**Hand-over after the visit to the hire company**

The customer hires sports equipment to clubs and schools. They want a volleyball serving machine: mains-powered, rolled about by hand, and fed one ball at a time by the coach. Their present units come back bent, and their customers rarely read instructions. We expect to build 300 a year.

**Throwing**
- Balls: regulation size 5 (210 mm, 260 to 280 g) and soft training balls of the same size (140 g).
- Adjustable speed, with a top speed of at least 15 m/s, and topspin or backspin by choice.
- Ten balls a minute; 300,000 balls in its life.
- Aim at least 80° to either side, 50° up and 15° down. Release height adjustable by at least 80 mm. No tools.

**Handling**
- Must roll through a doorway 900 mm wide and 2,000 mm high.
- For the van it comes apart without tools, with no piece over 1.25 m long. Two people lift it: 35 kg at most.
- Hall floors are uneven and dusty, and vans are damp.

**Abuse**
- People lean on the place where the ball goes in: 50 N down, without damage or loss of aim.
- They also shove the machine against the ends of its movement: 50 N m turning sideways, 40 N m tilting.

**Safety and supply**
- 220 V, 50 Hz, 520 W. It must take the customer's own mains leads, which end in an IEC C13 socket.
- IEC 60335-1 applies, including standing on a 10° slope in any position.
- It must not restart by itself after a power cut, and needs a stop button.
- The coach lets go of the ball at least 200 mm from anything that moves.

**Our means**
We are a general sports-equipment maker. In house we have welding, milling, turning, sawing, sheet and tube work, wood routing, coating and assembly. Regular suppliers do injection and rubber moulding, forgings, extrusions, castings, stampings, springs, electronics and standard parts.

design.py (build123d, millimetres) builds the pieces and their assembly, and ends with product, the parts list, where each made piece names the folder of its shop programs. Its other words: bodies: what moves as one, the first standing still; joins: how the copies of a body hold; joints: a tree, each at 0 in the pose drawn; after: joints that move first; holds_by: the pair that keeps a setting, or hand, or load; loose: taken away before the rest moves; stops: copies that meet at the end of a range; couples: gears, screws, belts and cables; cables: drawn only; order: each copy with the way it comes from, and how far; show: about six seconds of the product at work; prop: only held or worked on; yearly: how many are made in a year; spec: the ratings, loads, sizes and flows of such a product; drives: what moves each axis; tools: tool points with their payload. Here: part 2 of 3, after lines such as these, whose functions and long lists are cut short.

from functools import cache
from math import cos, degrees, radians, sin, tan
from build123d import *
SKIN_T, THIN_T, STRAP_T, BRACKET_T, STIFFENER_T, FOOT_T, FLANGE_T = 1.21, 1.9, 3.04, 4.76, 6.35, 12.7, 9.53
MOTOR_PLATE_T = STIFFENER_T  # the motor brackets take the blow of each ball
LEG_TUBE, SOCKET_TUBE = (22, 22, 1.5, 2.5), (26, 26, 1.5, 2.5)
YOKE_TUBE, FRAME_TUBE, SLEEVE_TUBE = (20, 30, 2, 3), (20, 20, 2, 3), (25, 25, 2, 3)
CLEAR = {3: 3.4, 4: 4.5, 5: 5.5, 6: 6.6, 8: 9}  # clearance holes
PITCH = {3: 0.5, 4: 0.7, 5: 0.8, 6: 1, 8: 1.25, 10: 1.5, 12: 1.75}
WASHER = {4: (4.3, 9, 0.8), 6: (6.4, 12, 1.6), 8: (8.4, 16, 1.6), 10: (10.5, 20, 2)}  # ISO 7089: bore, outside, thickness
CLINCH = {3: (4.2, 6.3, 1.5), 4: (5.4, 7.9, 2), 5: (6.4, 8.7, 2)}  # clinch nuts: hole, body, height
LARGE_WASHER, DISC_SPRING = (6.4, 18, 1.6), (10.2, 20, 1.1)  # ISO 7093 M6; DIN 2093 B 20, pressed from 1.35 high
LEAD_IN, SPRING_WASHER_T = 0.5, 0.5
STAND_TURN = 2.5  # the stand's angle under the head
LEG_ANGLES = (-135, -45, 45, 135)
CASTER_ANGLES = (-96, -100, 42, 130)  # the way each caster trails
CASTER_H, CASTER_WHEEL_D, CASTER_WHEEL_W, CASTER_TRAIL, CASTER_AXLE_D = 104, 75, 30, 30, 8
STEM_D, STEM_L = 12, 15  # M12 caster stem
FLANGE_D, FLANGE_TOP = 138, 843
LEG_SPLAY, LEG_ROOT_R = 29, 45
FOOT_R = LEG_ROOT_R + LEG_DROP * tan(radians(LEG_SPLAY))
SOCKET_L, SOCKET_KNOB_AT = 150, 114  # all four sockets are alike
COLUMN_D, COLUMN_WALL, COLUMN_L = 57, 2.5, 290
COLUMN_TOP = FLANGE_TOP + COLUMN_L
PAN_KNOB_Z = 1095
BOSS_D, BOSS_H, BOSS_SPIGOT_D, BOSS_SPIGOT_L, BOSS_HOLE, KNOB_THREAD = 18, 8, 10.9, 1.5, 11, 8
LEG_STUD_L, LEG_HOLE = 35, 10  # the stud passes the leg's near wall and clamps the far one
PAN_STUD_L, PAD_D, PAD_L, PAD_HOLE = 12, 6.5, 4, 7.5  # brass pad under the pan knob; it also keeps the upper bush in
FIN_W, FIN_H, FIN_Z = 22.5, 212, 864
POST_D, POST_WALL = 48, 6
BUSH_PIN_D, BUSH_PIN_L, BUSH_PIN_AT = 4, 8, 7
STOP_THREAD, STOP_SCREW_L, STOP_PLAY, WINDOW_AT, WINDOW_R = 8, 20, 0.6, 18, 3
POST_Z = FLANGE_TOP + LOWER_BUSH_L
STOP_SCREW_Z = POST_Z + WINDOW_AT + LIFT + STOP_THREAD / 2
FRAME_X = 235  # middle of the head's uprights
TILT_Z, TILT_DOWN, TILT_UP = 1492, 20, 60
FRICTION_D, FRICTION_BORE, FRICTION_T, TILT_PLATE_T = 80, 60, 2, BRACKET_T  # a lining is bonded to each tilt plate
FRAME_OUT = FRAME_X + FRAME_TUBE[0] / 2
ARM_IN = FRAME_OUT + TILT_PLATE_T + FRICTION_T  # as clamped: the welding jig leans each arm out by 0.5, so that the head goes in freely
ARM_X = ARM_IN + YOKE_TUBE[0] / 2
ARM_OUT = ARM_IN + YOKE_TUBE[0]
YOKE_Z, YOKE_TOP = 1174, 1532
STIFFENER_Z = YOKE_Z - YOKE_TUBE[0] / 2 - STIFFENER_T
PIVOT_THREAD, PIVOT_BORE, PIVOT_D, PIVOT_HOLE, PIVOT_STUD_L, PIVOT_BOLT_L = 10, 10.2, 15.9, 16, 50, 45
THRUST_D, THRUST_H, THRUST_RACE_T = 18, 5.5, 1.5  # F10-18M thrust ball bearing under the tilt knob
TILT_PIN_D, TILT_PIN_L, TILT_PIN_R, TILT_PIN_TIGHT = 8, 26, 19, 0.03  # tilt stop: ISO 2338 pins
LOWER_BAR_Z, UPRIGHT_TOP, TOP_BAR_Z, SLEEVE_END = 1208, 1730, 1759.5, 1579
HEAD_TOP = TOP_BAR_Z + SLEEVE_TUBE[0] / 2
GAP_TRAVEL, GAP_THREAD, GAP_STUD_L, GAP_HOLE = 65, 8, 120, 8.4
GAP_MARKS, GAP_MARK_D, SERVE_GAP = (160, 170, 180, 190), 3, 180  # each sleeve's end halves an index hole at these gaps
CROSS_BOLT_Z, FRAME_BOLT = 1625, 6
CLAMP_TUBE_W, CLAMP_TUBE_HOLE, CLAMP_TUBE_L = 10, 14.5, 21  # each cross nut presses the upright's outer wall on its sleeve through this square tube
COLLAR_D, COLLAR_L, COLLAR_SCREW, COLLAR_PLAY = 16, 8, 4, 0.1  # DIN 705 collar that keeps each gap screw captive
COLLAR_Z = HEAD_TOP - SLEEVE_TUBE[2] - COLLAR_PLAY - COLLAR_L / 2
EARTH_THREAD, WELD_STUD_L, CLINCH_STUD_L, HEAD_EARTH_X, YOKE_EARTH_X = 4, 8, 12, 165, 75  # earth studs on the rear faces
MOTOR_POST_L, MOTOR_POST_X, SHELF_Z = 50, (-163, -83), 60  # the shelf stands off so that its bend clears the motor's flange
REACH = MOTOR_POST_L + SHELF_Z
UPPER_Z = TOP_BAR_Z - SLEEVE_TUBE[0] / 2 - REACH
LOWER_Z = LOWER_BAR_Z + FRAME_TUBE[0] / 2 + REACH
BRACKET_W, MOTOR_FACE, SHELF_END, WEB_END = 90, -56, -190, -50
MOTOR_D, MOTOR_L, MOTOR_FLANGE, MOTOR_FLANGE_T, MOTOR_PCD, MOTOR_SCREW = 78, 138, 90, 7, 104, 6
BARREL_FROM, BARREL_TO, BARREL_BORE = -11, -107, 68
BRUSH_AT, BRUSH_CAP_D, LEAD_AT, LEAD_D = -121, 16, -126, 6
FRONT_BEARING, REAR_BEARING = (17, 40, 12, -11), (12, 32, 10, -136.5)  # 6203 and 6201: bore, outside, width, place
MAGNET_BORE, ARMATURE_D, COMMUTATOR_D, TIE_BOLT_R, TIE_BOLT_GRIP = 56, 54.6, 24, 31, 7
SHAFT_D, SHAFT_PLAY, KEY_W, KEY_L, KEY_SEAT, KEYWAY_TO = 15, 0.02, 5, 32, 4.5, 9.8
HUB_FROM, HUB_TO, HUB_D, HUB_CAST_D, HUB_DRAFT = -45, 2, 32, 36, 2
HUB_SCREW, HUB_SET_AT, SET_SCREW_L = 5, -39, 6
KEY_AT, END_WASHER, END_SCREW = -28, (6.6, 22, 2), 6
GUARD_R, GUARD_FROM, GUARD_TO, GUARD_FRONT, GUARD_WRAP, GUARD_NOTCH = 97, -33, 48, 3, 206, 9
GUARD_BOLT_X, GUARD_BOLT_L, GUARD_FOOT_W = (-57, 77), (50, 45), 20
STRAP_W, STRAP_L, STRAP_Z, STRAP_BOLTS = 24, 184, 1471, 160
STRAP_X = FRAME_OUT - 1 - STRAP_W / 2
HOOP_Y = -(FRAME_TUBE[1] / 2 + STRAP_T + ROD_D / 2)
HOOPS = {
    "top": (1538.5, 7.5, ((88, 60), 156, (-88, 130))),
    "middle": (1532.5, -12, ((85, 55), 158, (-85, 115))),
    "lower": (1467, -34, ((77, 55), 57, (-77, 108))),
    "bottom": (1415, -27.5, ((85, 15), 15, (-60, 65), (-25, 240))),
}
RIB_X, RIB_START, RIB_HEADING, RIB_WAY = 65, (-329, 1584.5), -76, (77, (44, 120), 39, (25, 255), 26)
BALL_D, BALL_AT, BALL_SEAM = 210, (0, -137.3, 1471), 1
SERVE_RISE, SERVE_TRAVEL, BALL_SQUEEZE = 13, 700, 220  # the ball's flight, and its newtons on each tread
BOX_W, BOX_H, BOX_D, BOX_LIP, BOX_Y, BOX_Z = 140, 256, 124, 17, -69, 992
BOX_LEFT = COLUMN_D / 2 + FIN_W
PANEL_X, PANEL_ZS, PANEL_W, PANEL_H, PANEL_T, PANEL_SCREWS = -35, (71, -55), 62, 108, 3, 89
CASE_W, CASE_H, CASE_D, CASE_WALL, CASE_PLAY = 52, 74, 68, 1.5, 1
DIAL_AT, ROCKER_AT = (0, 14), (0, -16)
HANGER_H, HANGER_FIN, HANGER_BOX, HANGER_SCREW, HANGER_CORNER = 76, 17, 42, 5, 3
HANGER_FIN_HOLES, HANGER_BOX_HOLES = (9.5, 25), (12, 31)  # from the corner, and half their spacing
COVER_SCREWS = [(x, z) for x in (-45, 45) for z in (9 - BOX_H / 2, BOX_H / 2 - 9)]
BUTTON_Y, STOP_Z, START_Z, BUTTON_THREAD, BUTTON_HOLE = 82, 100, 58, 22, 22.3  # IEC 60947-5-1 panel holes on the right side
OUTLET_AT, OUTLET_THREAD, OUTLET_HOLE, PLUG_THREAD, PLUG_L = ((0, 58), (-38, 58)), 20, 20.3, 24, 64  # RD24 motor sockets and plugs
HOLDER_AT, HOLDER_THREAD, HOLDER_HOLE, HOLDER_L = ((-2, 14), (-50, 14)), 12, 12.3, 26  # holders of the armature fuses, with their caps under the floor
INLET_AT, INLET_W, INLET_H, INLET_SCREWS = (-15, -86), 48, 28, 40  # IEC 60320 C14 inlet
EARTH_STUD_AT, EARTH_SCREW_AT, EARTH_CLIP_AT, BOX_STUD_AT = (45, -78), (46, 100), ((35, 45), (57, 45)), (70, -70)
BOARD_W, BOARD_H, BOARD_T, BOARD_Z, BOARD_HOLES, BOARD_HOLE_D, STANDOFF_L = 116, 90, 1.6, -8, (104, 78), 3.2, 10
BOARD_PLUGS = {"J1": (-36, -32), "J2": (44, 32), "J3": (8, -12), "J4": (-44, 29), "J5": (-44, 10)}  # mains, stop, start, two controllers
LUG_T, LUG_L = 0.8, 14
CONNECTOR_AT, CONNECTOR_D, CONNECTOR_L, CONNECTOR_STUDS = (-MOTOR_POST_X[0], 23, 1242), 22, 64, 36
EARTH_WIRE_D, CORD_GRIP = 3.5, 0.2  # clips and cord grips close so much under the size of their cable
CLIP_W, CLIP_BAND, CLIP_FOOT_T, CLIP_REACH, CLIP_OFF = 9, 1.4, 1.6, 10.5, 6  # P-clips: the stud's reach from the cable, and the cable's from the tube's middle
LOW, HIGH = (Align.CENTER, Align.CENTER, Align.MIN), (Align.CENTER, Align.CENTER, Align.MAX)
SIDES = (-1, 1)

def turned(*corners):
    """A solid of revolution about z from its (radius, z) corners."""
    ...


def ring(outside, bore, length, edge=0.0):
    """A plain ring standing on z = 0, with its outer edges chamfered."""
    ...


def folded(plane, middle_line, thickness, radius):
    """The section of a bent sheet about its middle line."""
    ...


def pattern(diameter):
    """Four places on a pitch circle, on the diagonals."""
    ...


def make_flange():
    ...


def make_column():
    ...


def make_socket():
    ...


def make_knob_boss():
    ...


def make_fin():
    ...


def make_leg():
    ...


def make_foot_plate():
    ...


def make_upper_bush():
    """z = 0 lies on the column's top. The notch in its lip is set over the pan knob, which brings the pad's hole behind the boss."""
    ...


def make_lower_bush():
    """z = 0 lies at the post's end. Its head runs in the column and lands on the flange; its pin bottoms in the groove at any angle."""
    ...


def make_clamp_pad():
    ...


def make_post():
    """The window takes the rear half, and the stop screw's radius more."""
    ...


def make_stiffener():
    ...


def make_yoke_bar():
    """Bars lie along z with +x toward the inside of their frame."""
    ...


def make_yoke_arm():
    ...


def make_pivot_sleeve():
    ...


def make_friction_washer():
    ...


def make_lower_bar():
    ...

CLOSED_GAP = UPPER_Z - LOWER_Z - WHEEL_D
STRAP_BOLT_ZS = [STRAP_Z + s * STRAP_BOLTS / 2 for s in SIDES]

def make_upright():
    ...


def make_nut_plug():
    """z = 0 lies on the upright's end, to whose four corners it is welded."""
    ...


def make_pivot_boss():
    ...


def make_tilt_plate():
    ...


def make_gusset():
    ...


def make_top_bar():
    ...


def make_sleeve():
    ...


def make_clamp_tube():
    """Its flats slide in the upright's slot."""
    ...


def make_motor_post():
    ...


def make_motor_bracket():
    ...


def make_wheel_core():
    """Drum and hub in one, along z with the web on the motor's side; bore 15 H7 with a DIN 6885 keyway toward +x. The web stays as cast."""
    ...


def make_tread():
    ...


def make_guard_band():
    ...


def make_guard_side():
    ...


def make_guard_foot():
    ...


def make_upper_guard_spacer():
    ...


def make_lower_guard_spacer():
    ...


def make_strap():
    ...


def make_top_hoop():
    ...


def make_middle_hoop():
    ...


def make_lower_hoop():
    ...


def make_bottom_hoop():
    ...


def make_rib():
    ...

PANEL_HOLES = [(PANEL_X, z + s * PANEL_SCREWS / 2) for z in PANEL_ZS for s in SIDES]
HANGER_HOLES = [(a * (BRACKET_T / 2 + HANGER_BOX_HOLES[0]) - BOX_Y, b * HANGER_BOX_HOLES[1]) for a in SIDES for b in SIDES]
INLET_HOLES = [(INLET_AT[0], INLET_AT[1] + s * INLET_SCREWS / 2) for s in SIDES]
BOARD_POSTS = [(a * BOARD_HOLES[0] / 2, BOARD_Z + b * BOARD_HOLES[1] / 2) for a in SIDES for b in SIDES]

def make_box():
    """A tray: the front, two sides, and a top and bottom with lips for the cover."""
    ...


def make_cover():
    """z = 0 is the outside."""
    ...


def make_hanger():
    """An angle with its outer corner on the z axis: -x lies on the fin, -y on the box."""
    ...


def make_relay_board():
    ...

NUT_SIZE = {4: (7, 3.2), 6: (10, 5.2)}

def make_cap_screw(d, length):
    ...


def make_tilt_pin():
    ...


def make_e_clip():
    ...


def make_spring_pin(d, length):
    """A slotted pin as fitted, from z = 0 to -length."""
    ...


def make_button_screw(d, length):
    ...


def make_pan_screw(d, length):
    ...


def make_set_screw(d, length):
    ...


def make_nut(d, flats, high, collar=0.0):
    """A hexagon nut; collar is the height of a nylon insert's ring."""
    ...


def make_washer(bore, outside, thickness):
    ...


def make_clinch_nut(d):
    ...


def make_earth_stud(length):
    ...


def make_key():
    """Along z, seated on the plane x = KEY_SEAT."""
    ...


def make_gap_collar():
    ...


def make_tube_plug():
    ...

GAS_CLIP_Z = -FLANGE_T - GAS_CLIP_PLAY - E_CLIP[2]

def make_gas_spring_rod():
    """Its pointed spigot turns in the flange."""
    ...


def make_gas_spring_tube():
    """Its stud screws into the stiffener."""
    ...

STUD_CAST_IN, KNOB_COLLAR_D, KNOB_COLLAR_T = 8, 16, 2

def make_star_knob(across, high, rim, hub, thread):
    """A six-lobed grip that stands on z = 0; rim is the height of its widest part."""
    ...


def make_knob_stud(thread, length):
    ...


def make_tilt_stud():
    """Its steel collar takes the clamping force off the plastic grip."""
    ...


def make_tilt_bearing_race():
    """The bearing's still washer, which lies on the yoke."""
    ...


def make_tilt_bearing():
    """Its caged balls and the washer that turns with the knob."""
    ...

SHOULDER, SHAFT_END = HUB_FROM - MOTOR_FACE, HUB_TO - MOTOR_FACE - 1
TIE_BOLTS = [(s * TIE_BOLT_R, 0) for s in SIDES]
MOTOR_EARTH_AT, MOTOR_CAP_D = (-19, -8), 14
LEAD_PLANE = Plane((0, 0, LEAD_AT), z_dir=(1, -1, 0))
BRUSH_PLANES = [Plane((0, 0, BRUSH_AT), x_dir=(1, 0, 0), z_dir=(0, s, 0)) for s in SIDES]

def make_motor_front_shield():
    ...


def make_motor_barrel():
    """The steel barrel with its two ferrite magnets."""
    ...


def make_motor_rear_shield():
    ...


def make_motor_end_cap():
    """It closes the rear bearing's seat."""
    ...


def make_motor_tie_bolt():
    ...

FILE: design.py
def make_motor_brush():
    """Carbon brush, holder and slotted cap, along z from the motor's axis."""
    seat = MOTOR_D / 2 - 1.5
    with BuildPart() as part:
        add(turned((0, 21), (5, 21), (5, seat), (BRUSH_CAP_D / 2, seat), (BRUSH_CAP_D / 2, seat + 3), (BRUSH_CAP_D / 2 - 1, seat + 4), (0, seat + 4)))
        with Locations((0, 0, COMMUTATOR_D / 2 + 0.05)):
            Box(5, 8, 10, align=LOW)
        with Locations((0, 0, seat + 4)):
            Box(1.5, 11, 3, mode=Mode.SUBTRACT)
    return part.part


def make_motor_grommet():
    """A strain-relief bush that pinches the lead."""
    seat, bore = MOTOR_D / 2 - 1, (LEAD_D - CORD_GRIP) / 2
    return turned((bore, seat - 4), (LEAD_D / 2 + 1, seat - 4), (LEAD_D / 2 + 1, seat), (LEAD_D / 2 + 2.5, seat), (LEAD_D / 2 + 2.5, seat + 3), (bore + 1, seat + 5),
                  (bore, seat + 5))


def make_motor_bearing(bore, outside, width, at):
    """A shielded ball bearing."""
    inner, outer = (0.75 * bore + 0.25 * outside) / 2, (0.2 * bore + 0.8 * outside) / 2
    face = [(bore / 2, 0), (inner, 0), (inner, 0.5), (outer, 0.5), (outer, 0), (outside / 2, 0)]
    return turned(*[(r, at + z) for r, z in face], *[(r, at + width - z) for r, z in reversed(face)])


def make_motor_rotor():
    """Shaft, commutator, windings and slotted core."""
    rear, front, out, core = REAR_BEARING[0] / 2 - 0.02, FRONT_BEARING[0] / 2 - 0.02, (SHAFT_D - SHAFT_PLAY) / 2, ARMATURE_D / 2
    back, face = REAR_BEARING[3] + REAR_BEARING[2] + 0.1, FRONT_BEARING[3] - 0.1
    core_from, core_to = BARREL_TO + 14, BARREL_FROM - 16
    with BuildPart() as part:
        add(turned((0, REAR_BEARING[3] + 0.5), (rear, REAR_BEARING[3] + 0.5), (rear, back), (rear + 2, back), (rear + 2, back + 1), (COMMUTATOR_D / 2, back + 1),
                   (COMMUTATOR_D / 2, BARREL_TO - 3), (core - 7, BARREL_TO + 2), (core - 4, core_from), (core, core_from), (core, core_to), (core - 4, core_to),
                   (core - 7, core_to + 11), (front + 2, core_to + 11), (front + 2, face), (front, face), (front, SHOULDER), (out, SHOULDER),
                   (out, SHAFT_END - LEAD_IN), (out - LEAD_IN, SHAFT_END), (0, SHAFT_END)))
        with BuildSketch(Plane.XY.offset(core_from)):
            with PolarLocations(core, 12):
                Rectangle(5, 2.5)
        extrude(amount=core_to - core_from, mode=Mode.SUBTRACT)
        with Locations((0, 0, -MOTOR_FACE)):
            add(make_key(), mode=Mode.SUBTRACT)
        with Locations((0, 0, SHAFT_END)):
            Hole(END_SCREW / 2, 16)
    return part.part


# ================================================================ bought: braked caster, with the stem's shoulder on z = 0, trailing toward +x
AXLE_Z = CASTER_WHEEL_D / 2 - CASTER_H
CROWN_Z, FORK_IN, FORK_T = -9, 19.5, 2.5


def make_caster_stem():
    """The threaded stem, its hexagon and the upper ball race."""
    with BuildPart() as part:
        add(turned((0, STEM_L), (STEM_D / 2 - 1, STEM_L), (STEM_D / 2, STEM_L - 1), (STEM_D / 2, -4), (15, -4), (18, -1), (22, -1), (25.5, -4), (26.5, CROWN_Z),
                   (6, CROWN_Z), (6, -18), (11, -18), (11, -20), (0, -20)))
        with BuildSketch():
            RegularPolygon(9.5, 6, major_radius=False)
        extrude(amount=-4)
    return part.part


def make_caster_fork():
    with BuildPart() as part:
        with BuildSketch(Plane.XZ):
            with BuildLine():
                Polyline((CASTER_TRAIL - 8, AXLE_Z - 6), (-16, -24), (-16, -12), (62, -12), (62, -26), (CASTER_TRAIL + 10, AXLE_Z))
                ThreePointArc((CASTER_TRAIL + 10, AXLE_Z), (CASTER_TRAIL + 3, AXLE_Z - 9.5), (CASTER_TRAIL - 8, AXLE_Z - 6))
            make_face()
        extrude(amount=FORK_IN + FORK_T, both=True)
        with Locations((0, 0, -12 - FORK_T)):
            Box(200, 2 * FORK_IN, 100, align=HIGH, mode=Mode.SUBTRACT)
        add(turned((0, CROWN_Z - 0.05), (24, CROWN_Z - 0.05), (26, -11), (26, -17.9), (0, -17.9)))
        Hole(6.05)
        with Locations(Plane.XZ.shift_origin((CASTER_TRAIL, 0, AXLE_Z))):  # axle bolt and its spacers
            Cylinder(CASTER_AXLE_D / 2, 2 * FORK_IN)
            with Locations((0, 0, -FORK_IN), (0, 0, CASTER_WHEEL_W / 2 + 0.3)):
                Cylinder(7, FORK_IN - CASTER_WHEEL_W / 2 - 0.3, align=LOW)
        for side in SIDES:
            with BuildSketch(Plane.XZ.offset(side * (FORK_IN + FORK_T))):
                with Locations((CASTER_TRAIL, AXLE_Z)):
                    RegularPolygon(6.5, 6)
            extrude(amount=side * 4)
    return part.part


def make_caster_pedal():
    """The pedal, the shoe that it presses on the tread, and the release tab."""
    with BuildPart() as part:
        extrude(folded(Plane.XZ, [(50, -15.5), (68, -15.5), (76, -25), (98, -40), (108, -41)], 2, 2), amount=FORK_IN, both=True)
        fillet(part.edges().filter_by(lambda edge: edge.length < 2.1).group_by(Axis.X)[-1], 7)
        extrude(folded(Plane.XZ, [(65, -15.5), (66, -32), (61, -39)], 1.5, 2), amount=10, both=True)
        extrude(folded(Plane.XZ, [(64, -15.5), (67, -9), (79, -11)], 2, 2), amount=FORK_IN - 3, both=True)
    return part.part


def make_caster_wheel():
    half, rim = CASTER_WHEEL_W / 2, CASTER_WHEEL_D / 2
    side = [(CASTER_AXLE_D / 2 + 0.05, half), (11, half), (13, half - 5), (rim - 13, half - 5), (rim - 11, half), (rim, half)]
    with BuildPart() as part:
        add(turned(*side, *[(r, -z) for r, z in reversed(side)]))
        fillet(part.edges().filter_by(GeomType.CIRCLE).group_by(SortBy.RADIUS)[-1], 7)
    return part.part


# ================================================================ bought: electrics, with the panel's outer face on z = 0
def make_controller_case():
    with BuildPart() as part:
        with BuildSketch():
            RectangleRounded(PANEL_W, PANEL_H, 3)
            with Locations((0, -PANEL_SCREWS / 2), (0, PANEL_SCREWS / 2)):
                Circle(CLEAR[4] / 2, mode=Mode.SUBTRACT)
        extrude(amount=PANEL_T)
        with BuildSketch(Plane.XY.offset(PANEL_T)):
            RectangleRounded(PANEL_W - 6, CASE_H - 4, 2)
        extrude(amount=3, taper=20)
        Box(CASE_W, CASE_H, CASE_D, align=HIGH)
        Box(CASE_W - 2 * CASE_WALL, CASE_H - 2 * CASE_WALL, CASE_D - CASE_WALL, align=HIGH, mode=Mode.SUBTRACT)
        with Locations(*[(3 + CASE_WALL - CASE_W / 2 + a * (BOARD_T + 1) / 2, b * (CASE_H / 2 - CASE_WALL - 0.5), 0) for a in SIDES for b in SIDES]):  # guides of the board
            Box(1, 1, CASE_D, align=HIGH)
        with Locations((*DIAL_AT, PANEL_T + 3)):  # potentiometer shaft
            Cylinder(3, 10, align=LOW)
        with Locations((*ROCKER_AT, PANEL_T + 3)):
            add(rocker_switch())
        with Locations((0, 0, -CASE_D)):  # terminal strip
            Box(14, 56, 10, align=HIGH)
        with Locations((0, 0, -CASE_D / 2)):  # vents
            with GridLocations(8, 1, 4, 1):
                Box(3, CASE_H, 36, mode=Mode.SUBTRACT)
        with BuildSketch(Plane.XY.offset(PANEL_T + 3)):  # scale
            with Locations(DIAL_AT):
                with PolarLocations(14, 11, -45, 270, endpoint=True):
                    Rectangle(4, 0.8)
        extrude(amount=-0.4, mode=Mode.SUBTRACT)
    return part.part


def make_controller_board():
    """Rectifier and PWM stage, with the reservoir capacitor."""
    inside = CASE_W / 2 - CASE_WALL
    with BuildPart() as part:
        with Locations((3 - inside, 0, 0)):
            Box(BOARD_T, CASE_H - 2 * CASE_WALL, CASE_D - CASE_WALL, align=HIGH)
        with Locations(Plane((3 - inside, -18, -45), z_dir=(1, 0, 0))):
            Cylinder(11, 30, align=LOW)
        with Locations((9 - inside, -18, -16)):
            Box(12, 20, 14)
    return part.part


def make_controller_sink():
    foot = 3 + CASE_WALL - CASE_W / 2 + BOARD_T / 2
    with BuildPart() as part:
        with BuildSketch(Plane.XY.offset(-10)):
            with Locations((foot, 16)):
                Rectangle(4, 32, align=(Align.MIN, Align.CENTER))
                with GridLocations(1, 6.1, 1, 6):
                    Rectangle(28, 1.5, align=(Align.MIN, Align.CENTER))
        extrude(amount=-48)
    return part.part


def make_controller_dial():
    with BuildPart() as part:
        add(turned((0, 0), (10, 0), (10, 2), (8, 3), (7, 13), (0, 13)))
        with PolarLocations(8.2, 12):
            with Locations((0, 0, 3)):
                Cylinder(1, 10, align=LOW, mode=Mode.SUBTRACT)
        Cylinder(2.98, 10, align=LOW, mode=Mode.SUBTRACT)
    return part.part


def make_dial_cap():
    return turned((0, 0), (5.5, 0), (5, 0.8), (0, 0.8))


def rocker_switch():
    with BuildPart() as part:
        Box(21, 15, 2, align=LOW)
        with BuildSketch(Plane.XZ):
            Polygon((-8, 2), (8, 2), (8, 5.5), (0, 3.2), (-8, 3), align=None)
        extrude(amount=5, both=True)
    return part.part


def make_stop_button():
    r = BUTTON_THREAD / 2
    return turned((0, -42), (r - 1, -42), (r - 1, -14), (r, -14), (r, 0), (14.5, 0), (14.5, 8), (9, 10), (9, 16), (19, 17), (20, 22), (14, 27), (0, 29))


def make_start_button():
    r = BUTTON_THREAD / 2
    return turned((0, -42), (r - 1, -42), (r - 1, -14), (r, -14), (r, 0), (14.5, 0), (14.5, 9), (12, 11), (11, 11), (11, 9.5), (0, 9.5))


def make_inlet():
    with BuildPart() as part:
        with BuildSketch():
            RectangleRounded(INLET_W + 10, INLET_SCREWS + 8, 4)
            with Locations((0, -INLET_SCREWS / 2), (0, INLET_SCREWS / 2)):
                Circle(CLEAR[3] / 2, mode=Mode.SUBTRACT)
        extrude(amount=3)
        with BuildSketch():
            RectangleRounded(INLET_W - 0.5, INLET_H - 0.5, 1)
        extrude(amount=-24)
        with BuildSketch(Plane.XY.offset(3)):  # C14 mouth and its three pins
            Polygon((-22, -7), (-17, -12), (-5.5, -12), (-5.5, 12), (-17, 12), (-22, 7), align=None)
            with Locations((-11.5, -7), (-11.5, 7), (-15.5, 0)):
                Rectangle(4, 2, mode=Mode.SUBTRACT)
        extrude(amount=-16, mode=Mode.SUBTRACT)
        with Locations((1, 0, 3)):  # fuse drawer
            Box(8, 24, 1, align=LOW)
        with Locations((14.5, 0, 3)):  # rocker
            Box(12, 19, 4, align=LOW)
    return part.part


def make_motor_socket():
    """The rib in its mouth keys the plug."""
    r, barrel = OUTLET_THREAD / 2, PLUG_THREAD / 2
    with BuildPart() as part:
        add(turned((0, -16), (r - 2, -16), (r - 2, -10), (r, -10), (r, 0), (14.5, 0), (14.5, 3), (barrel, 3), (barrel, 16), (9, 16), (9, 5), (0, 5)))
        with Locations((0, 8.5, 5)):
            Box(2, 2, 11, align=LOW)
    return part.part


def make_motor_plug():
    """Insert, coupling ring, body and cord grip."""
    barrel, bore = PLUG_THREAD / 2, (LEAD_D - CORD_GRIP) / 2
    with BuildPart() as part:
        add(turned((0, 5), (8.8, 5), (8.8, 16), (barrel, 16), (barrel, 7), (14.2, 7), (14.2, 24), (12.5, 24), (12.5, PLUG_L - 18), (9.5, PLUG_L - 14), (9.5, PLUG_L - 2),
                   (7.5, PLUG_L), (bore, PLUG_L), (bore, PLUG_L - 24), (0, PLUG_L - 24)))
        with Locations((0, 8.5, 5)):
            Box(2.4, 2.4, 11, align=LOW, mode=Mode.SUBTRACT)
    return part.part


def make_fuse_holder():
    r = HOLDER_THREAD / 2
    with BuildPart() as part:
        add(turned((0, -HOLDER_L), (r - 1, -HOLDER_L), (r - 1, -10), (r, -10), (r, 0), (8, 0), (8, 2), (7, 2), (7, 7), (6, 8), (0, 8)))
        with Locations((0, 0, 8)):  # slot of the cap
            Box(1.5, 9, 3, mode=Mode.SUBTRACT)
    return part.part


def make_lead_connector():
    """A coupled plug and socket along z, each with a cord grip, on a foot toward +x."""
    r, half, bore, foot = CONNECTOR_D / 2, CONNECTOR_L / 2, (LEAD_D - CORD_GRIP) / 2, CONNECTOR_AT[1] - FRAME_TUBE[1] / 2
    side = [(0, 20), (bore, 20), (bore, half), (6, half), (r - 2, half - 8), (r, half - 8), (r, half - 18), (r - 2, half - 18), (r - 2, 5), (r, 5)]
    with BuildPart() as part:
        add(turned(*side, *[(x, -z) for x, z in reversed(side)]))
        Box(foot, 14, 14, align=(Align.MIN, Align.CENTER, Align.CENTER))
        with BuildSketch(Plane.YZ.offset(foot)):
            RectangleRounded(CONNECTOR_STUDS + 10, 14, 3)
            with GridLocations(CONNECTOR_STUDS, 1, 2, 1):
                Circle(CLEAR[4] / 2, mode=Mode.SUBTRACT)
        extrude(amount=-CLIP_FOOT_T)
    return part.part


def clip_height(cable):
    return (cable - CORD_GRIP) / 2 + CLIP_BAND


@cache
def make_p_clip(cable):
    """A cushioned band, closed on the cable, which runs along x; its stud stands toward +y."""
    with BuildPart() as part:
        with BuildSketch(Plane.YZ):
            Rectangle(CLIP_REACH + CLIP_W / 2, CLIP_FOOT_T, align=Align.MIN)
            with Locations((0, clip_height(cable))):
                Circle(clip_height(cable))
                Circle((cable - CORD_GRIP) / 2, mode=Mode.SUBTRACT)
        extrude(amount=CLIP_W / 2, both=True)
        with Locations((0, CLIP_REACH, 0)):
            Hole(CLEAR[4] / 2)
    return part.part


def make_earth_lug():
    with BuildPart() as part:
        with BuildSketch():
            Circle(4)
            Rectangle(LUG_L, 4, align=(Align.MIN, Align.CENTER))
            Circle(WASHER[4][0] / 2, mode=Mode.SUBTRACT)
        extrude(amount=LUG_T)
        with Locations(Plane((LUG_L, 0, 2.2), z_dir=(1, 0, 0))):
            Cylinder(2, 7, align=HIGH)
    return part.part


def make_ball():
    """Eighteen panels, three to each face of a cube, parted by seams."""
    r, third = BALL_D / 2, 0.28
    axes = [Vector(1, 0, 0), Vector(0, 1, 0), Vector(0, 0, 1)]
    with BuildPart() as part:
        Sphere(r)
        for k in range(3):
            along, across, out = (axes[(k + n) % 3] for n in range(3))
            for offset, depth in ((1, BALL_SEAM * (1.2 + k / 5)), (third, BALL_SEAM)):
                for middle in (out * a + across * b * offset for a in SIDES for b in SIDES):
                    start, end = middle - along, middle + along
                    normal = start.cross(end)
                    with BuildSketch(Plane((0, 0, 0), x_dir=start, z_dir=start.cross(normal))):
                        Polygon((r - depth, 0), (r + 1, -depth - 1), (r + 1, depth + 1), align=None)
                    revolve(axis=Axis((0, 0, 0), normal), revolution_arc=start.get_angle(end), mode=Mode.SUBTRACT)
    return part.part


# ================================================================ places
X, Y, Z = Vector(1, 0, 0), Vector(0, 1, 0), Vector(0, 0, 1)


def facing(origin, z_dir, x_dir=None):
    return Location(Plane(origin, x_dir=x_dir, z_dir=z_dir))


def up(height):
    return Pos(0, 0, height)


STAND = Rot(0, 0, STAND_TURN)
LEGS = [STAND * Rot(0, 0, a) * facing((LEG_ROOT_R, 0, FLANGE_TOP - FLANGE_T), Z.rotate(Axis.Y, 180 - LEG_SPLAY), X.rotate(Axis.Y, -LEG_SPLAY)) for a in LEG_ANGLES]
FEET = [STAND * Rot(0, 0, a) * Pos(FOOT_R, 0, CASTER_H) for a in LEG_ANGLES]
CASTERS = [Pos(foot.position) * Rot(0, 0, a) for foot, a in zip(FEET, CASTER_ANGLES)]
AXLES = [caster * facing((CASTER_TRAIL, 0, AXLE_Z), Y) for caster in CASTERS]
LEG_CLAMPS = [leg * facing((0, 0, SOCKET_KNOB_AT), X) for leg in LEGS]
LEG_KNOBS = [clamp * up(LEG_TUBE[2] - LEG_TUBE[0] / 2 + LEG_STUD_L) for clamp in LEG_CLAMPS]
PAN_CLAMP = STAND * facing((0, 0, PAN_KNOB_Z), -X)
PAN_KNOB = PAN_CLAMP * up(POST_D / 2 + PAD_L + PAN_STUD_L)
PAN_STOP = STAND * facing((0, COLUMN_D / 2, STOP_SCREW_Z), Y)
BOSSES = [*[clamp * up(SOCKET_TUBE[0] / 2) for clamp in LEG_CLAMPS], PAN_CLAMP * up(COLUMN_D / 2), PAN_STOP]
PIVOTS = [facing((0, 0, TILT_Z), s * X, Y) for s in SIDES]
PIVOT_HEADS = [PIVOTS[0] * up(ARM_OUT + THRUST_H), PIVOTS[1] * up(ARM_OUT + WASHER[PIVOT_THREAD][2])]
GAP_KNOBS = [Pos(s * FRAME_X, 0, HEAD_TOP + WASHER[GAP_THREAD][2]) for s in SIDES]
CORNERS = [facing((s * (x - tube[0] / 2), 0, z + way * tube[0] / 2), -s * X.cross(way * Z), -s * X) * up(-BRACKET_T / 2)
           for x, z, way, tube in ((FRAME_X, TOP_BAR_Z, -1, SLEEVE_TUBE), (FRAME_X, LOWER_BAR_Z, 1, FRAME_TUBE)) for s in SIDES]
DRIVES = [up(UPPER_Z), up(LOWER_Z) * Rot(0, 180, 0)]
WHEELS = [drive * Rot(0, 90, 0) for drive in DRIVES]
ROTORS = [wheel * up(MOTOR_FACE) for wheel in WHEELS]
MOTORS = [ROTORS[0], ROTORS[1] * Rot(0, 0, -90)]  # both leads leave downward at the front
HUB_SET_SCREWS = [wheel * facing((0, 0, HUB_SET_AT), toward) * up(tip + SET_SCREW_L)
                  for wheel in WHEELS for toward, tip in ((X, KEY_SEAT + KEY_W), (-Y, (SHAFT_D - SHAFT_PLAY) / 2))]
MOTOR_SCREWS = [rotor * facing((x, y, -MOTOR_FLANGE_T), -Z) for rotor in ROTORS for x, y in pattern(MOTOR_PCD)]
GUARD_BOLTS = [[drive * Pos(x, 0, 0) for x in GUARD_BOLT_X] for drive in DRIVES]
CROSS_BOLTS = [facing((s * (FRAME_X + SLEEVE_TUBE[0] / 2), 0, CROSS_BOLT_Z), s * X) for s in SIDES]
CLAMP_TUBES = [facing((s * (FRAME_OUT - FRAME_TUBE[2]), 0, CROSS_BOLT_Z), -s * X, Y) for s in SIDES]
STRAP_BOLTS_AT = [facing((s * FRAME_X, 0, z), -Y) for s in SIDES for z in STRAP_BOLT_ZS]
HOOP_AT = {name: Pos(0, HOOP_Y, z) * Rot(180 - slope, 0, 0) for name, (z, slope, _) in HOOPS.items()}
BOX = STAND * Pos(BOX_LEFT + BOX_W / 2, BOX_Y, BOX_Z)
HANGERS = [STAND * Pos(BOX_LEFT, 0, BOX_Z) * Rot(turn, 0, 0) * Pos(0, -BRACKET_T / 2, 0) for turn in (0, 180)]
FIN_SCREWS = [[hanger * facing((-HANGER_FIN_HOLES[0], -THIN_T, s * HANGER_FIN_HOLES[1]), -Y) for s in SIDES] for hanger in HANGERS]
PANELS = [BOX * facing((PANEL_X, 0, z), -Y, X) for z in PANEL_ZS]
BUTTONS = [BOX * facing((BOX_W / 2, BUTTON_Y, z), X) for z in (STOP_Z, START_Z)]
COVER = BOX * facing((0, BOX_D + SKIN_T, 0), -Y, X)  # +z points into the box
OUT = Rot(0, 180, 0)
OUTLETS, INLET = [COVER * Pos(*at) * OUT for at in OUTLET_AT], COVER * Pos(*INLET_AT) * OUT
HOLDERS = [BOX * facing((x, y, -BOX_H / 2), -Z, X) for x, y in HOLDER_AT]
BOARD = COVER * Pos(0, BOARD_Z, STANDOFF_L)
CLINCH_STUDS = [COVER * Pos(*EARTH_STUD_AT) * Rot(0, 0, 180), BOX * facing((BOX_W / 2, *BOX_STUD_AT), -X, -Y)]
WELD_STUDS = [facing((YOKE_EARTH_X, YOKE_TUBE[1] / 2, YOKE_Z), Y, -X), facing((HEAD_EARTH_X, FRAME_TUBE[1] / 2, LOWER_BAR_Z), Y, -X)]
LUGS = [*[stud * up(SKIN_T) for stud in CLINCH_STUDS], *WELD_STUDS, COVER * Pos(*EARTH_SCREW_AT) * OUT * Rot(0, 0, -90)]
CONNECTOR = facing(CONNECTOR_AT, X, -Y)
CLIPS = [*[facing((CLIP_OFF - FRAME_X, FRAME_TUBE[1] / 2, z), Y, -Z) for z in (1450, 1290)], *[facing((x, FRAME_TUBE[1] / 2, LOWER_BAR_Z + CLIP_OFF), Y, X) for x in (-160, 20)]]
# This clip and the connector take the pull of the hanging leads, and lead them out backward, over the yoke bar.
LOOP_CLIP = facing((FRAME_TUBE[0] / 2 - MOTOR_POST_X[0], 0, 1228), X, Y)
EARTH_CLIPS = [*[stud * Pos(2.5 * LUG_L, -CLIP_OFF, 0) for stud in WELD_STUDS], *[COVER * Pos(*at) * OUT * Rot(0, 0, -90) for at in EARTH_CLIP_AT]]
# Five for the leads, two for the connector, then the earth wires of yoke and head, and two on the cover
CLIP_STUDS = [*[clip * Pos(0, CLIP_REACH, 0) for clip in (*CLIPS, LOOP_CLIP)],
              *[facing((CONNECTOR_AT[0], FRAME_TUBE[1] / 2, CONNECTOR_AT[2] + s * CONNECTOR_STUDS / 2), Y) for s in SIDES], *[clip * Pos(0, CLIP_REACH, 0) for clip in EARTH_CLIPS]]

if __name__ == "__main__":
    socket, boss, leg, foot_plate, gusset, motor_post = make_socket(), make_knob_boss(), make_leg(), make_foot_plate(), make_gusset(), make_motor_post()
    stem, fork, pedal, caster_wheel = make_caster_stem(), make_caster_fork(), make_caster_pedal(), make_caster_wheel()
    arm, pivot_sleeve, friction_washer, tube_plug = make_yoke_arm(), make_pivot_sleeve(), make_friction_washer(), make_tube_plug()
    upright, nut_plug, pivot_boss, tilt_plate, sleeve, collar = make_upright(), make_nut_plug(), make_pivot_boss(), make_tilt_plate(), make_sleeve(), make_gap_collar()
    bracket, core, tread, key = make_motor_bracket(), make_wheel_core(), make_tread(), make_key()
    front_shield, barrel, rear_shield, rotor = make_motor_front_shield(), make_motor_barrel(), make_motor_rear_shield(), make_motor_rotor()
    front_bearing, rear_bearing, brush, grommet = make_motor_bearing(*FRONT_BEARING), make_motor_bearing(*REAR_BEARING), make_motor_brush(), make_motor_grommet()
    band, guard_side, guard_foot, strap, rib, hanger = make_guard_band(), make_guard_side(), make_guard_foot(), make_strap(), make_rib(), make_hanger()
    upper_spacer, lower_spacer, clamp_tube = make_upper_guard_spacer(), make_lower_guard_spacer(), make_clamp_tube()
    case, pwm_board, sink, dial, dial_cap = make_controller_case(), make_controller_board(), make_controller_sink(), make_controller_dial(), make_dial_cap()
    outlet, plug, holder, lug, standoff = make_motor_socket(), make_motor_plug(), make_fuse_holder(), make_earth_lug(), ring(CLINCH[3][0], 3, STANDOFF_L)
    tilt_pin, end_cap = make_tilt_pin(), make_motor_end_cap()
    lock_nut, clamp_knob = make_nut(FRAME_BOLT, *NUT_SIZE[FRAME_BOLT], 1.8), make_star_knob(38, 23, 10, 14, KNOB_THREAD)
    assembly = Compound(children=[
        STAND * up(FLANGE_TOP - FLANGE_T) * make_flange(),  # Flange-1
        STAND * up(FLANGE_TOP) * make_column(),  # Column-1
        STAND * facing((COLUMN_D / 2, BRACKET_T / 2, FIN_Z), -Y, X) * make_fin(),  # Fin-1
        *[place * socket for place in LEGS],  # Socket
        *[place * boss for place in BOSSES],  # Knob boss
        *[place * leg for place in LEGS],  # Leg
        *[place * foot_plate for place in FEET],  # Foot plate
        *[place * stem for place in FEET],  # Caster stem
        *[place * fork for place in CASTERS],  # Caster fork
        *[place * pedal for place in CASTERS],  # Caster pedal
        *[place * caster_wheel for place in AXLES],  # Caster wheel
        *[place * clamp_knob for place in LEG_KNOBS],  # Leg knob
        *[place * make_knob_stud(KNOB_THREAD, LEG_STUD_L) for place in LEG_KNOBS],  # Leg stud
        PAN_KNOB * clamp_knob,  # Pan knob-1
        PAN_KNOB * make_knob_stud(KNOB_THREAD, PAN_STUD_L),  # Pan stud-1
        PAN_CLAMP * up(POST_D / 2) * make_clamp_pad(),  # Clamp pad-1
        PAN_STOP * up(BOSS_H) * make_cap_screw(STOP_THREAD, STOP_SCREW_L),  # Stop screw-1
        STAND * up(COLUMN_TOP) * make_upper_bush(),  # Upper bush-1

        up(FLANGE_TOP) * make_gas_spring_rod(),  # Gas spring rod-1
        up(FLANGE_TOP + GAS_CLIP_Z) * make_e_clip(),  # Gas spring clip-1

        up(FLANGE_TOP) * make_gas_spring_tube(),  # Gas spring tube-1
        up(POST_Z) * make_post(),  # Post-1
        up(POST_Z) * make_lower_bush(),  # Lower bush-1
        facing((0, -POST_D / 2, POST_Z + BUSH_PIN_AT), -Y) * make_spring_pin(BUSH_PIN_D, BUSH_PIN_L),  # Bush pin-1
        up(STIFFENER_Z) * make_stiffener(),  # Stiffener-1
        facing((-ARM_X, 0, YOKE_Z), X, Z) * make_yoke_bar(),  # Yoke bar-1
        *[facing((s * ARM_X, 0, YOKE_Z), Z, -s * X) * arm for s in SIDES],  # Yoke arm
        *[Pos(s * ARM_X, 0, YOKE_TOP) * tube_plug for s in SIDES],  # Tube plug
        *[place * up(ARM_IN) * pivot_sleeve for place in PIVOTS],  # Pivot sleeve
        *[facing((s * ARM_OUT, 0, TILT_Z + TILT_PIN_R), -s * X, Z) * tilt_pin for s in SIDES],  # Tilt pin
        PIVOTS[0] * up(ARM_OUT) * make_tilt_bearing_race(),  # Tilt bearing race-1
        PIVOTS[0] * up(ARM_OUT) * make_tilt_bearing(),  # Tilt bearing-1
        PIVOTS[1] * up(ARM_OUT) * make_washer(*WASHER[PIVOT_THREAD]),  # Tilt washer-1
        *[facing((s * (ARM_IN - FRICTION_T / 2) - FRICTION_T / 2, 0, TILT_Z), X, Y) * friction_washer for s in SIDES],  # Friction washer
        PIVOT_HEADS[0] * up(KNOB_COLLAR_T) * make_star_knob(40, 14, 8, 14, PIVOT_THREAD),  # Tilt knob-1
        PIVOT_HEADS[0] * make_tilt_stud(),  # Tilt stud-1
        PIVOT_HEADS[1] * make_washer(*DISC_SPRING),  # Pivot spring washer-1
        PIVOT_HEADS[1] * up(DISC_SPRING[2]) * make_button_screw(PIVOT_THREAD, PIVOT_BOLT_L),  # Pivot bolt-1

        facing((-FRAME_X, 0, LOWER_BAR_Z), X, Z) * make_lower_bar(),  # Lower bar-1
        *[facing((s * FRAME_X, 0, LOWER_BAR_Z), Z, -s * X) * upright for s in SIDES],  # Upright
        *[Pos(s * FRAME_X, 0, UPRIGHT_TOP) * nut_plug for s in SIDES],  # Nut plug
        *[place * up(FRAME_OUT - FRAME_TUBE[0]) * pivot_boss for place in PIVOTS],  # Pivot boss
        *[facing((s * (FRAME_OUT + TILT_PLATE_T / 2) - TILT_PLATE_T / 2, 0, TILT_Z), X, Y) * tilt_plate for s in SIDES],  # Tilt plate
        facing((-FRAME_X, 0, TOP_BAR_Z), X, -Z) * make_top_bar(),  # Top bar-1
        *[facing((s * FRAME_X, 0, TOP_BAR_Z), -Z, -s * X) * sleeve for s in SIDES],  # Sleeve
        *[place * gusset for place in CORNERS],  # Gusset

        *[Pos(s * FRAME_X, 0, COLLAR_Z) * collar for s in SIDES],  # Gap collar
        *[facing((s * FRAME_X, GAP_THREAD / 2 + 5, COLLAR_Z), Y) * make_set_screw(COLLAR_SCREW, 5) for s in SIDES],  # Collar screw
        *[Pos(s * FRAME_X, 0, HEAD_TOP) * make_washer(*WASHER[GAP_THREAD]) for s in SIDES],  # Gap washer
        *[place * make_star_knob(34, 13, 9, 18, GAP_THREAD) for place in GAP_KNOBS],  # Gap knob
        *[place * make_knob_stud(GAP_THREAD, GAP_STUD_L) for place in GAP_KNOBS],  # Gap screw
        *[place * clamp_tube for place in CLAMP_TUBES],  # Clamp tube
        *[place * make_button_screw(FRAME_BOLT, 35) for place in CROSS_BOLTS],  # Cross bolt
        *[place * up(CLAMP_TUBE_L) * lock_nut for place in CLAMP_TUBES],  # Cross nut

        *[place * Pos(x, 0, SHELF_Z) * motor_post for place in DRIVES for x in MOTOR_POST_X],  # Motor post
        *[place * bracket for place in DRIVES],  # Motor bracket
        *[place * front_shield for place in MOTORS],  # Motor front shield
        *[place * barrel for place in MOTORS],  # Motor barrel
        *[place * rear_shield for place in MOTORS],  # Motor rear shield
        *[place * front_bearing for place in MOTORS],  # Motor front bearing
        *[place * rear_bearing for place in MOTORS],  # Motor rear bearing
        *[place * Location(plane) * brush for place in MOTORS for plane in BRUSH_PLANES],  # Motor brush
        *[place * facing((x, y, 2 - MOTOR_L), -Z) * make_motor_tie_bolt() for place in MOTORS for x, y in TIE_BOLTS],  # Motor tie bolt
        *[place * end_cap for place in MOTORS],  # Motor end cap
        *[place * facing((*MOTOR_EARTH_AT, -MOTOR_L), -Z) * make_pan_screw(3, 5) for place in MOTORS],  # Motor earth screw
        *[place * Location(LEAD_PLANE) * grommet for place in MOTORS],  # Motor grommet
        *[place * rotor for place in ROTORS],  # Motor rotor
        *[place * make_cap_screw(MOTOR_SCREW, 25) for place in MOTOR_SCREWS],  # Motor screw
        *[place * OUT * up(MOTOR_FLANGE_T + MOTOR_PLATE_T) * lock_nut for place in MOTOR_SCREWS],  # Motor nut
        *[place * key for place in WHEELS],  # Key
        *[place * core for place in WHEELS],  # Wheel core
        *[place * tread for place in WHEELS],  # Tread
        *[place * make_set_screw(HUB_SCREW, SET_SCREW_L) for place in HUB_SET_SCREWS],  # Hub set screw
        *[place * up(HUB_TO) * make_washer(*END_WASHER) for place in WHEELS],  # End washer
        *[place * up(HUB_TO + END_WASHER[2]) * make_cap_screw(END_SCREW, 16) for place in WHEELS],  # End screw
        *[place * band for place in DRIVES],  # Guard band
        *[place * facing((GUARD_TO, 0, 0), X, Y) * guard_side for place in DRIVES],  # Guard side
        *[place * up(GUARD_R) * guard_foot for place in DRIVES],  # Guard foot
        *[place * up(REACH) * upper_spacer for place in GUARD_BOLTS[0]],  # Upper guard spacer
        *[place * up(REACH) * lower_spacer for place in GUARD_BOLTS[1]],  # Lower guard spacer
        *[place * up(REACH + SLEEVE_TUBE[0]) * make_button_screw(FRAME_BOLT, GUARD_BOLT_L[0]) for place in GUARD_BOLTS[0]],  # Upper guard bolt
        *[place * up(REACH + FRAME_TUBE[0]) * make_button_screw(FRAME_BOLT, GUARD_BOLT_L[1]) for place in GUARD_BOLTS[1]],  # Lower guard bolt
        *[place * up(GUARD_R) * OUT * lock_nut for pair in GUARD_BOLTS for place in pair],  # Guard nut

        *[facing((s * STRAP_X, -FRAME_TUBE[1] / 2, STRAP_Z), -Y, s * X) * strap for s in SIDES],  # Strap
        HOOP_AT["top"] * make_top_hoop(),  # Top hoop-1
        HOOP_AT["middle"] * make_middle_hoop(),  # Middle hoop-1
        HOOP_AT["lower"] * make_lower_hoop(),  # Lower hoop-1
        HOOP_AT["bottom"] * make_bottom_hoop(),  # Bottom hoop-1
        *[facing((s * RIB_X, *RIB_START), X, Y) * rib for s in SIDES],  # Rib
        *[place * up(FRAME_TUBE[1] / 2 + STRAP_T) * make_button_screw(FRAME_BOLT, 35) for place in STRAP_BOLTS_AT],  # Strap bolt
        *[place * OUT * up(FRAME_TUBE[1] / 2) * make_washer(*LARGE_WASHER) for place in STRAP_BOLTS_AT],  # Strap washer
        *[place * OUT * up(FRAME_TUBE[1] / 2 + LARGE_WASHER[2]) * lock_nut for place in STRAP_BOLTS_AT],  # Strap nut
        Pos(*BALL_AT) * Rot(-12, 8, 20) * make_ball(),  # Ball-1

        BOX * make_box(),  # Box-1
        COVER * make_cover(),  # Cover-1
        *[place * hanger for place in HANGERS],  # Hanger
        *[BOX * facing((SKIN_T - BOX_W / 2, y, z), X) * make_clinch_nut(HANGER_SCREW) for y, z in HANGER_HOLES],  # Hanger nut
        *[place * make_clinch_nut(HANGER_SCREW) for place in FIN_SCREWS[1]],  # Hanger nut
        *[BOX * facing((-THIN_T - BOX_W / 2, y, z), -X) * make_button_screw(HANGER_SCREW, 8) for y, z in HANGER_HOLES],  # Hanger screw
        *[place * make_button_screw(HANGER_SCREW, 12) for place in FIN_SCREWS[0]],  # Fin screw
        *[BOX * facing((x, SKIN_T, z), Y) * make_clinch_nut(4) for x, z in PANEL_HOLES],  # Box nut
        *[BOX * facing((x, BOX_D - SKIN_T, z), -Y) * make_clinch_nut(4) for x, z in COVER_SCREWS],  # Box nut
        COVER * Pos(*EARTH_SCREW_AT, SKIN_T) * make_clinch_nut(4),  # Box nut
        *[BOX * facing((x, -PANEL_T, z), -Y) * make_pan_screw(4, 8) for x, z in PANEL_HOLES],  # Box screw
        *[COVER * Pos(*at) * OUT * make_pan_screw(4, 8) for at in COVER_SCREWS],  # Box screw
        *[place * case for place in PANELS],  # Controller case
        *[place * pwm_board for place in PANELS],  # Controller board
        *[place * sink for place in PANELS],  # Controller heat sink
        *[place * Pos(*DIAL_AT, PANEL_T + 3) * dial for place in PANELS],  # Controller dial
        *[place * Pos(*DIAL_AT, PANEL_T + 16) * dial_cap for place in PANELS],  # Controller dial cap
        BUTTONS[0] * make_stop_button(),  # Stop button-1
        BUTTONS[1] * make_start_button(),  # Start button-1
        *[place * OUT * up(SKIN_T) * make_nut(BUTTON_THREAD, 27, 5) for place in BUTTONS],  # Button nut
        INLET * make_inlet(),  # Inlet-1
        *[COVER * Pos(*at, SKIN_T) * make_clinch_nut(3) for at in INLET_HOLES],  # Inlet nut
        *[COVER * Pos(*at, -3) * OUT * make_pan_screw(3, 6) for at in INLET_HOLES],  # Inlet screw
        *[place * outlet for place in OUTLETS],  # Motor socket
        *[place * OUT * up(SKIN_T) * make_nut(OUTLET_THREAD, 24, 5) for place in OUTLETS],  # Socket nut
        *[place * plug for place in OUTLETS],  # Motor plug
        *[place * holder for place in HOLDERS],  # Fuse holder
        *[place * OUT * up(SKIN_T) * make_nut(HOLDER_THREAD, 15, 4) for place in HOLDERS],  # Holder nut
        *[COVER * Pos(*at) * standoff for at in BOARD_POSTS],  # Standoff
        BOARD * make_relay_board(),  # Relay board-1
        *[COVER * Pos(*at, STANDOFF_L + BOARD_T) * make_pan_screw(3, 8) for at in BOARD_POSTS],  # Board screw
        *[place * make_earth_stud(CLINCH_STUD_L) for place in CLINCH_STUDS],  # Earth stud
        *[place * make_earth_stud(WELD_STUD_L) for place in (*WELD_STUDS, *CLIP_STUDS[:-2])],  # Weld stud
        *[place * up(-SKIN_T) * make_earth_stud(CLINCH_STUD_L) for place in CLIP_STUDS[-2:]],  # Clip stud
        *[place * lug for place in LUGS],  # Earth lug
        *[place * up(LUG_T) * make_washer(*WASHER[EARTH_THREAD][:2], SPRING_WASHER_T) for place in LUGS],  # Earth washer
        *[place * up(LUG_T + SPRING_WASHER_T) * make_nut(EARTH_THREAD, *NUT_SIZE[EARTH_THREAD]) for place in LUGS[:-1]],  # Earth nut
        LUGS[-1] * up(LUG_T + SPRING_WASHER_T) * make_pan_screw(EARTH_THREAD, 6),  # Earth screw-1
        CONNECTOR * make_lead_connector(),  # Lead connector-1
        *[place * make_p_clip(LEAD_D) for place in (*CLIPS, LOOP_CLIP)],  # Cable clip
        *[place * make_p_clip(EARTH_WIRE_D) for place in EARTH_CLIPS],  # Earth clip
        *[place * up(CLIP_FOOT_T) * make_nut(EARTH_THREAD, *NUT_SIZE[EARTH_THREAD], 1.8) for place in CLIP_STUDS],  # Clip nut
    ])


# ================================================================ the product
STEEL, SHEET, ALUMINIUM, ACETAL = "mild steel S235", "steel DC01", "aluminium A356", "acetal (POM)"
RED, WHITE, BLUE, BLACK, ZINC, CAST = "#b01e3c paint", "#e9eeee paint", "#1c2f63 paint", "black plastic", "zinc steel", "aluminium"
MOTOR = "brushed permanent-magnet DC motor 220 V 200 W 3000 rpm, 80 mm frame, 90 mm flange"
CASTER = "braked swivel castor 75 mm, M12 stem, polyurethane tread, 50 kg"
CONTROLLER = "panel DC motor speed controller 220 V 200 W, PWM with soft start, current limit 3.3 A and timed overload trip 1.2 A"
GAS_SPRING = "damped gas spring 10/22, 190 N, stroke 110, extended length 420, M8 stud and swivel spigot"
THRUST_BEARING = "thrust ball bearing F10-18M, 10 x 18 x 5.5"
TILT_KNOB, GAP_KNOB = f"star knob 40 mm with steel collar and stud M10x{PIVOT_STUD_L}", f"star knob 34 mm with stud M8x{GAP_STUD_L}"


def made(material, finish, *names):
    return {name: {"folder": name.lower().replace(" ", "_"), "material": material, "finish": finish} for name in names}


def bought(what, finish, material, grams, *threads):
    return {"bought": what, "finish": finish, "material": material, "grams": grams, **({"threads": list(threads)} if threads else {})}


def thread(male, d, start, end, pitch=None):
    return {"male": male, "d": d, "pitch": pitch or PITCH[d], "from": [0, 0, start], "to": [0, 0, end]}


def copies(name, *numbers):
    return [f"{name}-{n}" for n in numbers]


def each(number, *names):
    return [f"{name}-{number}" for name in names]


def share(name, k, count):
    """The copies of a piece that belong to the k-th of several like units."""
    return copies(name, *range((k - 1) * count + 1, k * count + 1))


def point(place, *at):
    return list((place * Pos(*at)).position) if at else list(place.position)


def way(place, direction=Z):
    return list((place * Pos(direction)).position - place.position)


def put(names, direction=None, travel=30):
    names = [names] if isinstance(names, str) else names
    return {"put": names, **({"from": list(direction), "travel": travel} if direction is not None else {})}


def motor_case(k):
    return [*each(k, "Motor barrel", "Motor front shield", "Motor rear shield", "Motor front bearing", "Motor rear bearing", "Motor grommet", "Motor end cap", "Motor earth screw"),
            *share("Motor brush", k, 2), *share("Motor tie bolt", k, 2)]


def guard_pair(k, name):
    return copies(f"{('Upper', 'Lower')[k - 1]} guard {name}", 1, 2)


def drive_fixed(k):
    return [*motor_case(k), *each(k, "Motor bracket", "Guard band", "Guard side", "Guard foot"), *share("Motor post", k, 2), *share("Gusset", k, 2),
            *share("Motor screw", k, 4), *share("Motor nut", k, 4), *share("Guard nut", k, 2), *guard_pair(k, "spacer"), *guard_pair(k, "bolt")]


def drive_turning(k):
    return [*each(k, "Motor rotor", "Key", "Wheel core", "Tread", "End washer", "End screw"), *share("Hub set screw", k, 2)]


def drive_welds(k, bar, uprights):
    return [*[[post, other, "weld"] for post in share("Motor post", k, 2) for other in (bar, f"Motor bracket-{k}")],
            *[[gusset, other, "weld"] for gusset, upright in zip(share("Gusset", k, 2), uprights) for other in (bar, upright)],
            *[[upright, bar, "weld"] for upright in uprights],
            [*each(k, "Guard side", "Guard band"), "weld"], [*each(k, "Guard foot", "Guard band"), "weld"], [*each(k, "Tread", "Wheel core"), "overmould"]]


def drive_groups(k):
    axis, out = Vector(way(WHEELS[k - 1])), Vector(way(DRIVES[k - 1]))
    return [{"group": f"wheel {k}", "steps": [put(f"Wheel core-{k}"), {"put": [f"Tread-{k}"], "in_place": "poured"}]},
            {"group": f"guard {k}", "steps": [put(f"Guard band-{k}"), put(f"Guard side-{k}", axis), put(f"Guard foot-{k}", out)]}]


def drive_frame_steps(k):
    out = Vector(way(DRIVES[k - 1]))
    return [put(share("Gusset", k, 2), -Y), put(share("Motor post", k, 2), -Y), put(f"Motor bracket-{k}", -Y, 100)]


def drive_steps(k):
    axis, out = Vector(way(WHEELS[k - 1])), Vector(way(DRIVES[k - 1]))
    return [{"put": [*motor_case(k), f"Motor rotor-{k}"], "path": [list(axis * -4), list(out * -105), [0, -120, 0]]},
            put(share("Motor screw", k, 4), -axis), put(share("Motor nut", k, 4), axis, 15), put(f"Key-{k}", -out), put(guard_pair(k, "spacer"), -out, 25),
            {"put": [f"@wheel {k}"], "path": [list(axis * 55), [0, -200, 0]]}, put(f"End washer-{k}", axis, 40), put(f"End screw-{k}", axis, 55),
            put(f"Hub set screw-{2 * k - 1}", -out, 90), put(f"Hub set screw-{2 * k}", -Y, 90),
            {"put": [f"@guard {k}"], "path": [list(axis * 75), [0, -220, 0]]}, put(guard_pair(k, "bolt"), out, 50), put(share("Guard nut", k, 2), -out, 15)]


def controller(k):
    return each(k, "Controller case", "Controller board", "Controller heat sink", "Controller dial", "Controller dial cap")


def into_box(copy, first):
    """A nut goes in by the open rear, clear of the lips."""
    toward_middle = {"Box nut-2": -30, "Box nut-5": 30, "Box nut-6": -30, "Box nut-7": 30, "Box nut-8": -30, "Button nut-1": -30}.get(copy, 0)
    return {"put": [copy], "path": [list(first), list(BOX_REAR + Z * toward_middle), list(BOX_REAR * (BOX_D + 10))]}


def earth_point(k):
    """Lug, spring washer and nut, one after the other."""
    return [put(copy, way(LUGS[k - 1]), 15) for copy in each(k, "Earth lug", "Earth washer", "Earth nut")]


def at(body, place, spot, direction):
    """A cable's point and heading, given in a piece's own frame."""
    return [body, point(place, *spot), way(place, Vector(direction))]


def lead(k, body):
    place = MOTORS[k - 1] * Location(LEAD_PLANE)
    return [at(body, place, (0, 0, MOTOR_D / 2 - 4), Z), at(body, place, (0, 0, MOTOR_D / 2 + 5), Z)]


def through_clip(body, place, cable=LEAD_D, direction=1, along=0):
    return at(body, place, (along, 0, clip_height(cable)), X * direction)


def earth_start(body, k):
    """From the lug, straight through the clip beside it."""
    return [lug_end(body, k + 2), *[through_clip(body, EARTH_CLIPS[k - 1], EARTH_WIRE_D, along=s * CLIP_W / 2) for s in SIDES]]


def to_plug(k, depth):
    """The hanging loop behind the box that gives pan, lift and tilt their slack."""
    place = OUTLETS[k - 1]
    return [at("stand", place, (-70, -80, 125), -Y), at("stand", place, (-35, -depth, 120), X), at("stand", place, (0, -80, 105), Y),
            at("stand", place, (0, 0, PLUG_L + 4), -Z), at("stand", place, (0, 0, PLUG_L - 24), -Z)]


def slack(*points):
    """A loop in the box's free room, so that the cover comes off with its wires on."""
    return [at("stand", BOX, spot, direction) for spot, direction in points]


def board_plug(name, direction=1):
    return at("stand", BOARD, (*BOARD_PLUGS[name], BOARD_T + 12), Z * direction)


def terminal(k, height, direction=1):
    return at("stand", PANELS[k - 1], (7, height, -CASE_D - 5), X * direction)


def lug_end(body, k, direction=1):
    return at(body, LUGS[k - 1], (LUG_L, 0, 2.2), X * direction)


def to_earth_screw(k, depth):
    """An earth wire's hanging loop, and its way up through its clip on the cover."""
    place = EARTH_CLIPS[k - 1]
    return [at("stand", place, (depth, 0, 40), -Z), at("stand", place, (60, 0, 10), -X), through_clip("stand", place, EARTH_WIRE_D, -1), lug_end("stand", 5, -1)]


def holder_tag(k, depth, direction):
    return at("stand", HOLDERS[k - 1], (0, 1 - HOLDER_THREAD / 2, -depth), Y * -direction)


def clip_studs(*numbers):
    """The weld studs under these clip nuts."""
    return copies("Weld stud", *[n + len(WELD_STUDS) for n in numbers])


def wire(d, finish, *through):
    return {"d": d, "finish": finish, "through": list(through)}


HOOP_NAMES = each(1, "Top hoop", "Middle hoop", "Lower hoop", "Bottom hoop")
BOX_X, BOX_REAR = Vector(way(BOX, X)), Vector(way(BOX, Y))
SERVE = Y.rotate(Axis.X, SERVE_RISE)
GAP_TURNS, SERVE_TURNS = (travel / PITCH[GAP_THREAD] * 360 for travel in (GAP_TRAVEL, SERVE_GAP - CLOSED_GAP))
HEAD_CLIP_NUTS = (1, 2, 3, 4, 5, 6, 7, 9)
STUD_SEATS = ["Upright-1"] * 2 + ["Lower bar-1"] * 2 + ["Motor post-3"] * 3 + ["Yoke bar-1", "Lower bar-1"]

product = {
    "name": "Volleyball serving machine",
    "yearly": 300,
    "pieces": {
        **made(STEEL, WHITE, "Flange", "Column", "Fin", "Socket", "Knob boss"),
        **made(STEEL, BLUE, "Leg", "Foot plate"),
        **made(SHEET, BLUE, "Box", "Cover", "Hanger"),
        **made(STEEL, RED, "Post", "Stiffener", "Yoke bar", "Yoke arm", "Pivot sleeve", "Lower bar", "Upright", "Nut plug", "Pivot boss", "Tilt plate",
               "Top bar", "Sleeve", "Gusset", "Motor post", "Motor bracket", "Guard foot", "Strap", "Top hoop", "Middle hoop", "Lower hoop", "Bottom hoop", "Rib"),
        **made(SHEET, RED, "Guard band", "Guard side"),
        **made(STEEL, ZINC, "Clamp tube", "Upper guard spacer", "Lower guard spacer"),
        **made(ACETAL, "white plastic", "Upper bush", "Lower bush"),
        **made("brass C360", "brass", "Clamp pad"),
        **made("phenolic laminate", "#5a3324 plastic", "Friction washer"),
        **made(ALUMINIUM, "aluminium", "Wheel core"),
        **made("rubber NBR", "#1b2a55 rubber", "Tread"),
        **made("FR4", "green plastic", "Relay board"),
        "Motor barrel": bought(MOTOR, "#2c2c30 paint", "steel", 1160),
        "Motor front shield": bought(MOTOR, CAST, "aluminium", 170),
        "Motor rear shield": bought(MOTOR, CAST, "aluminium", 130),
        "Motor front bearing": bought(MOTOR, "steel", "steel", 65),
        "Motor rear bearing": bought(MOTOR, "steel", "steel", 37),
        "Motor brush": bought(MOTOR, BLACK, "bakelite", 8),
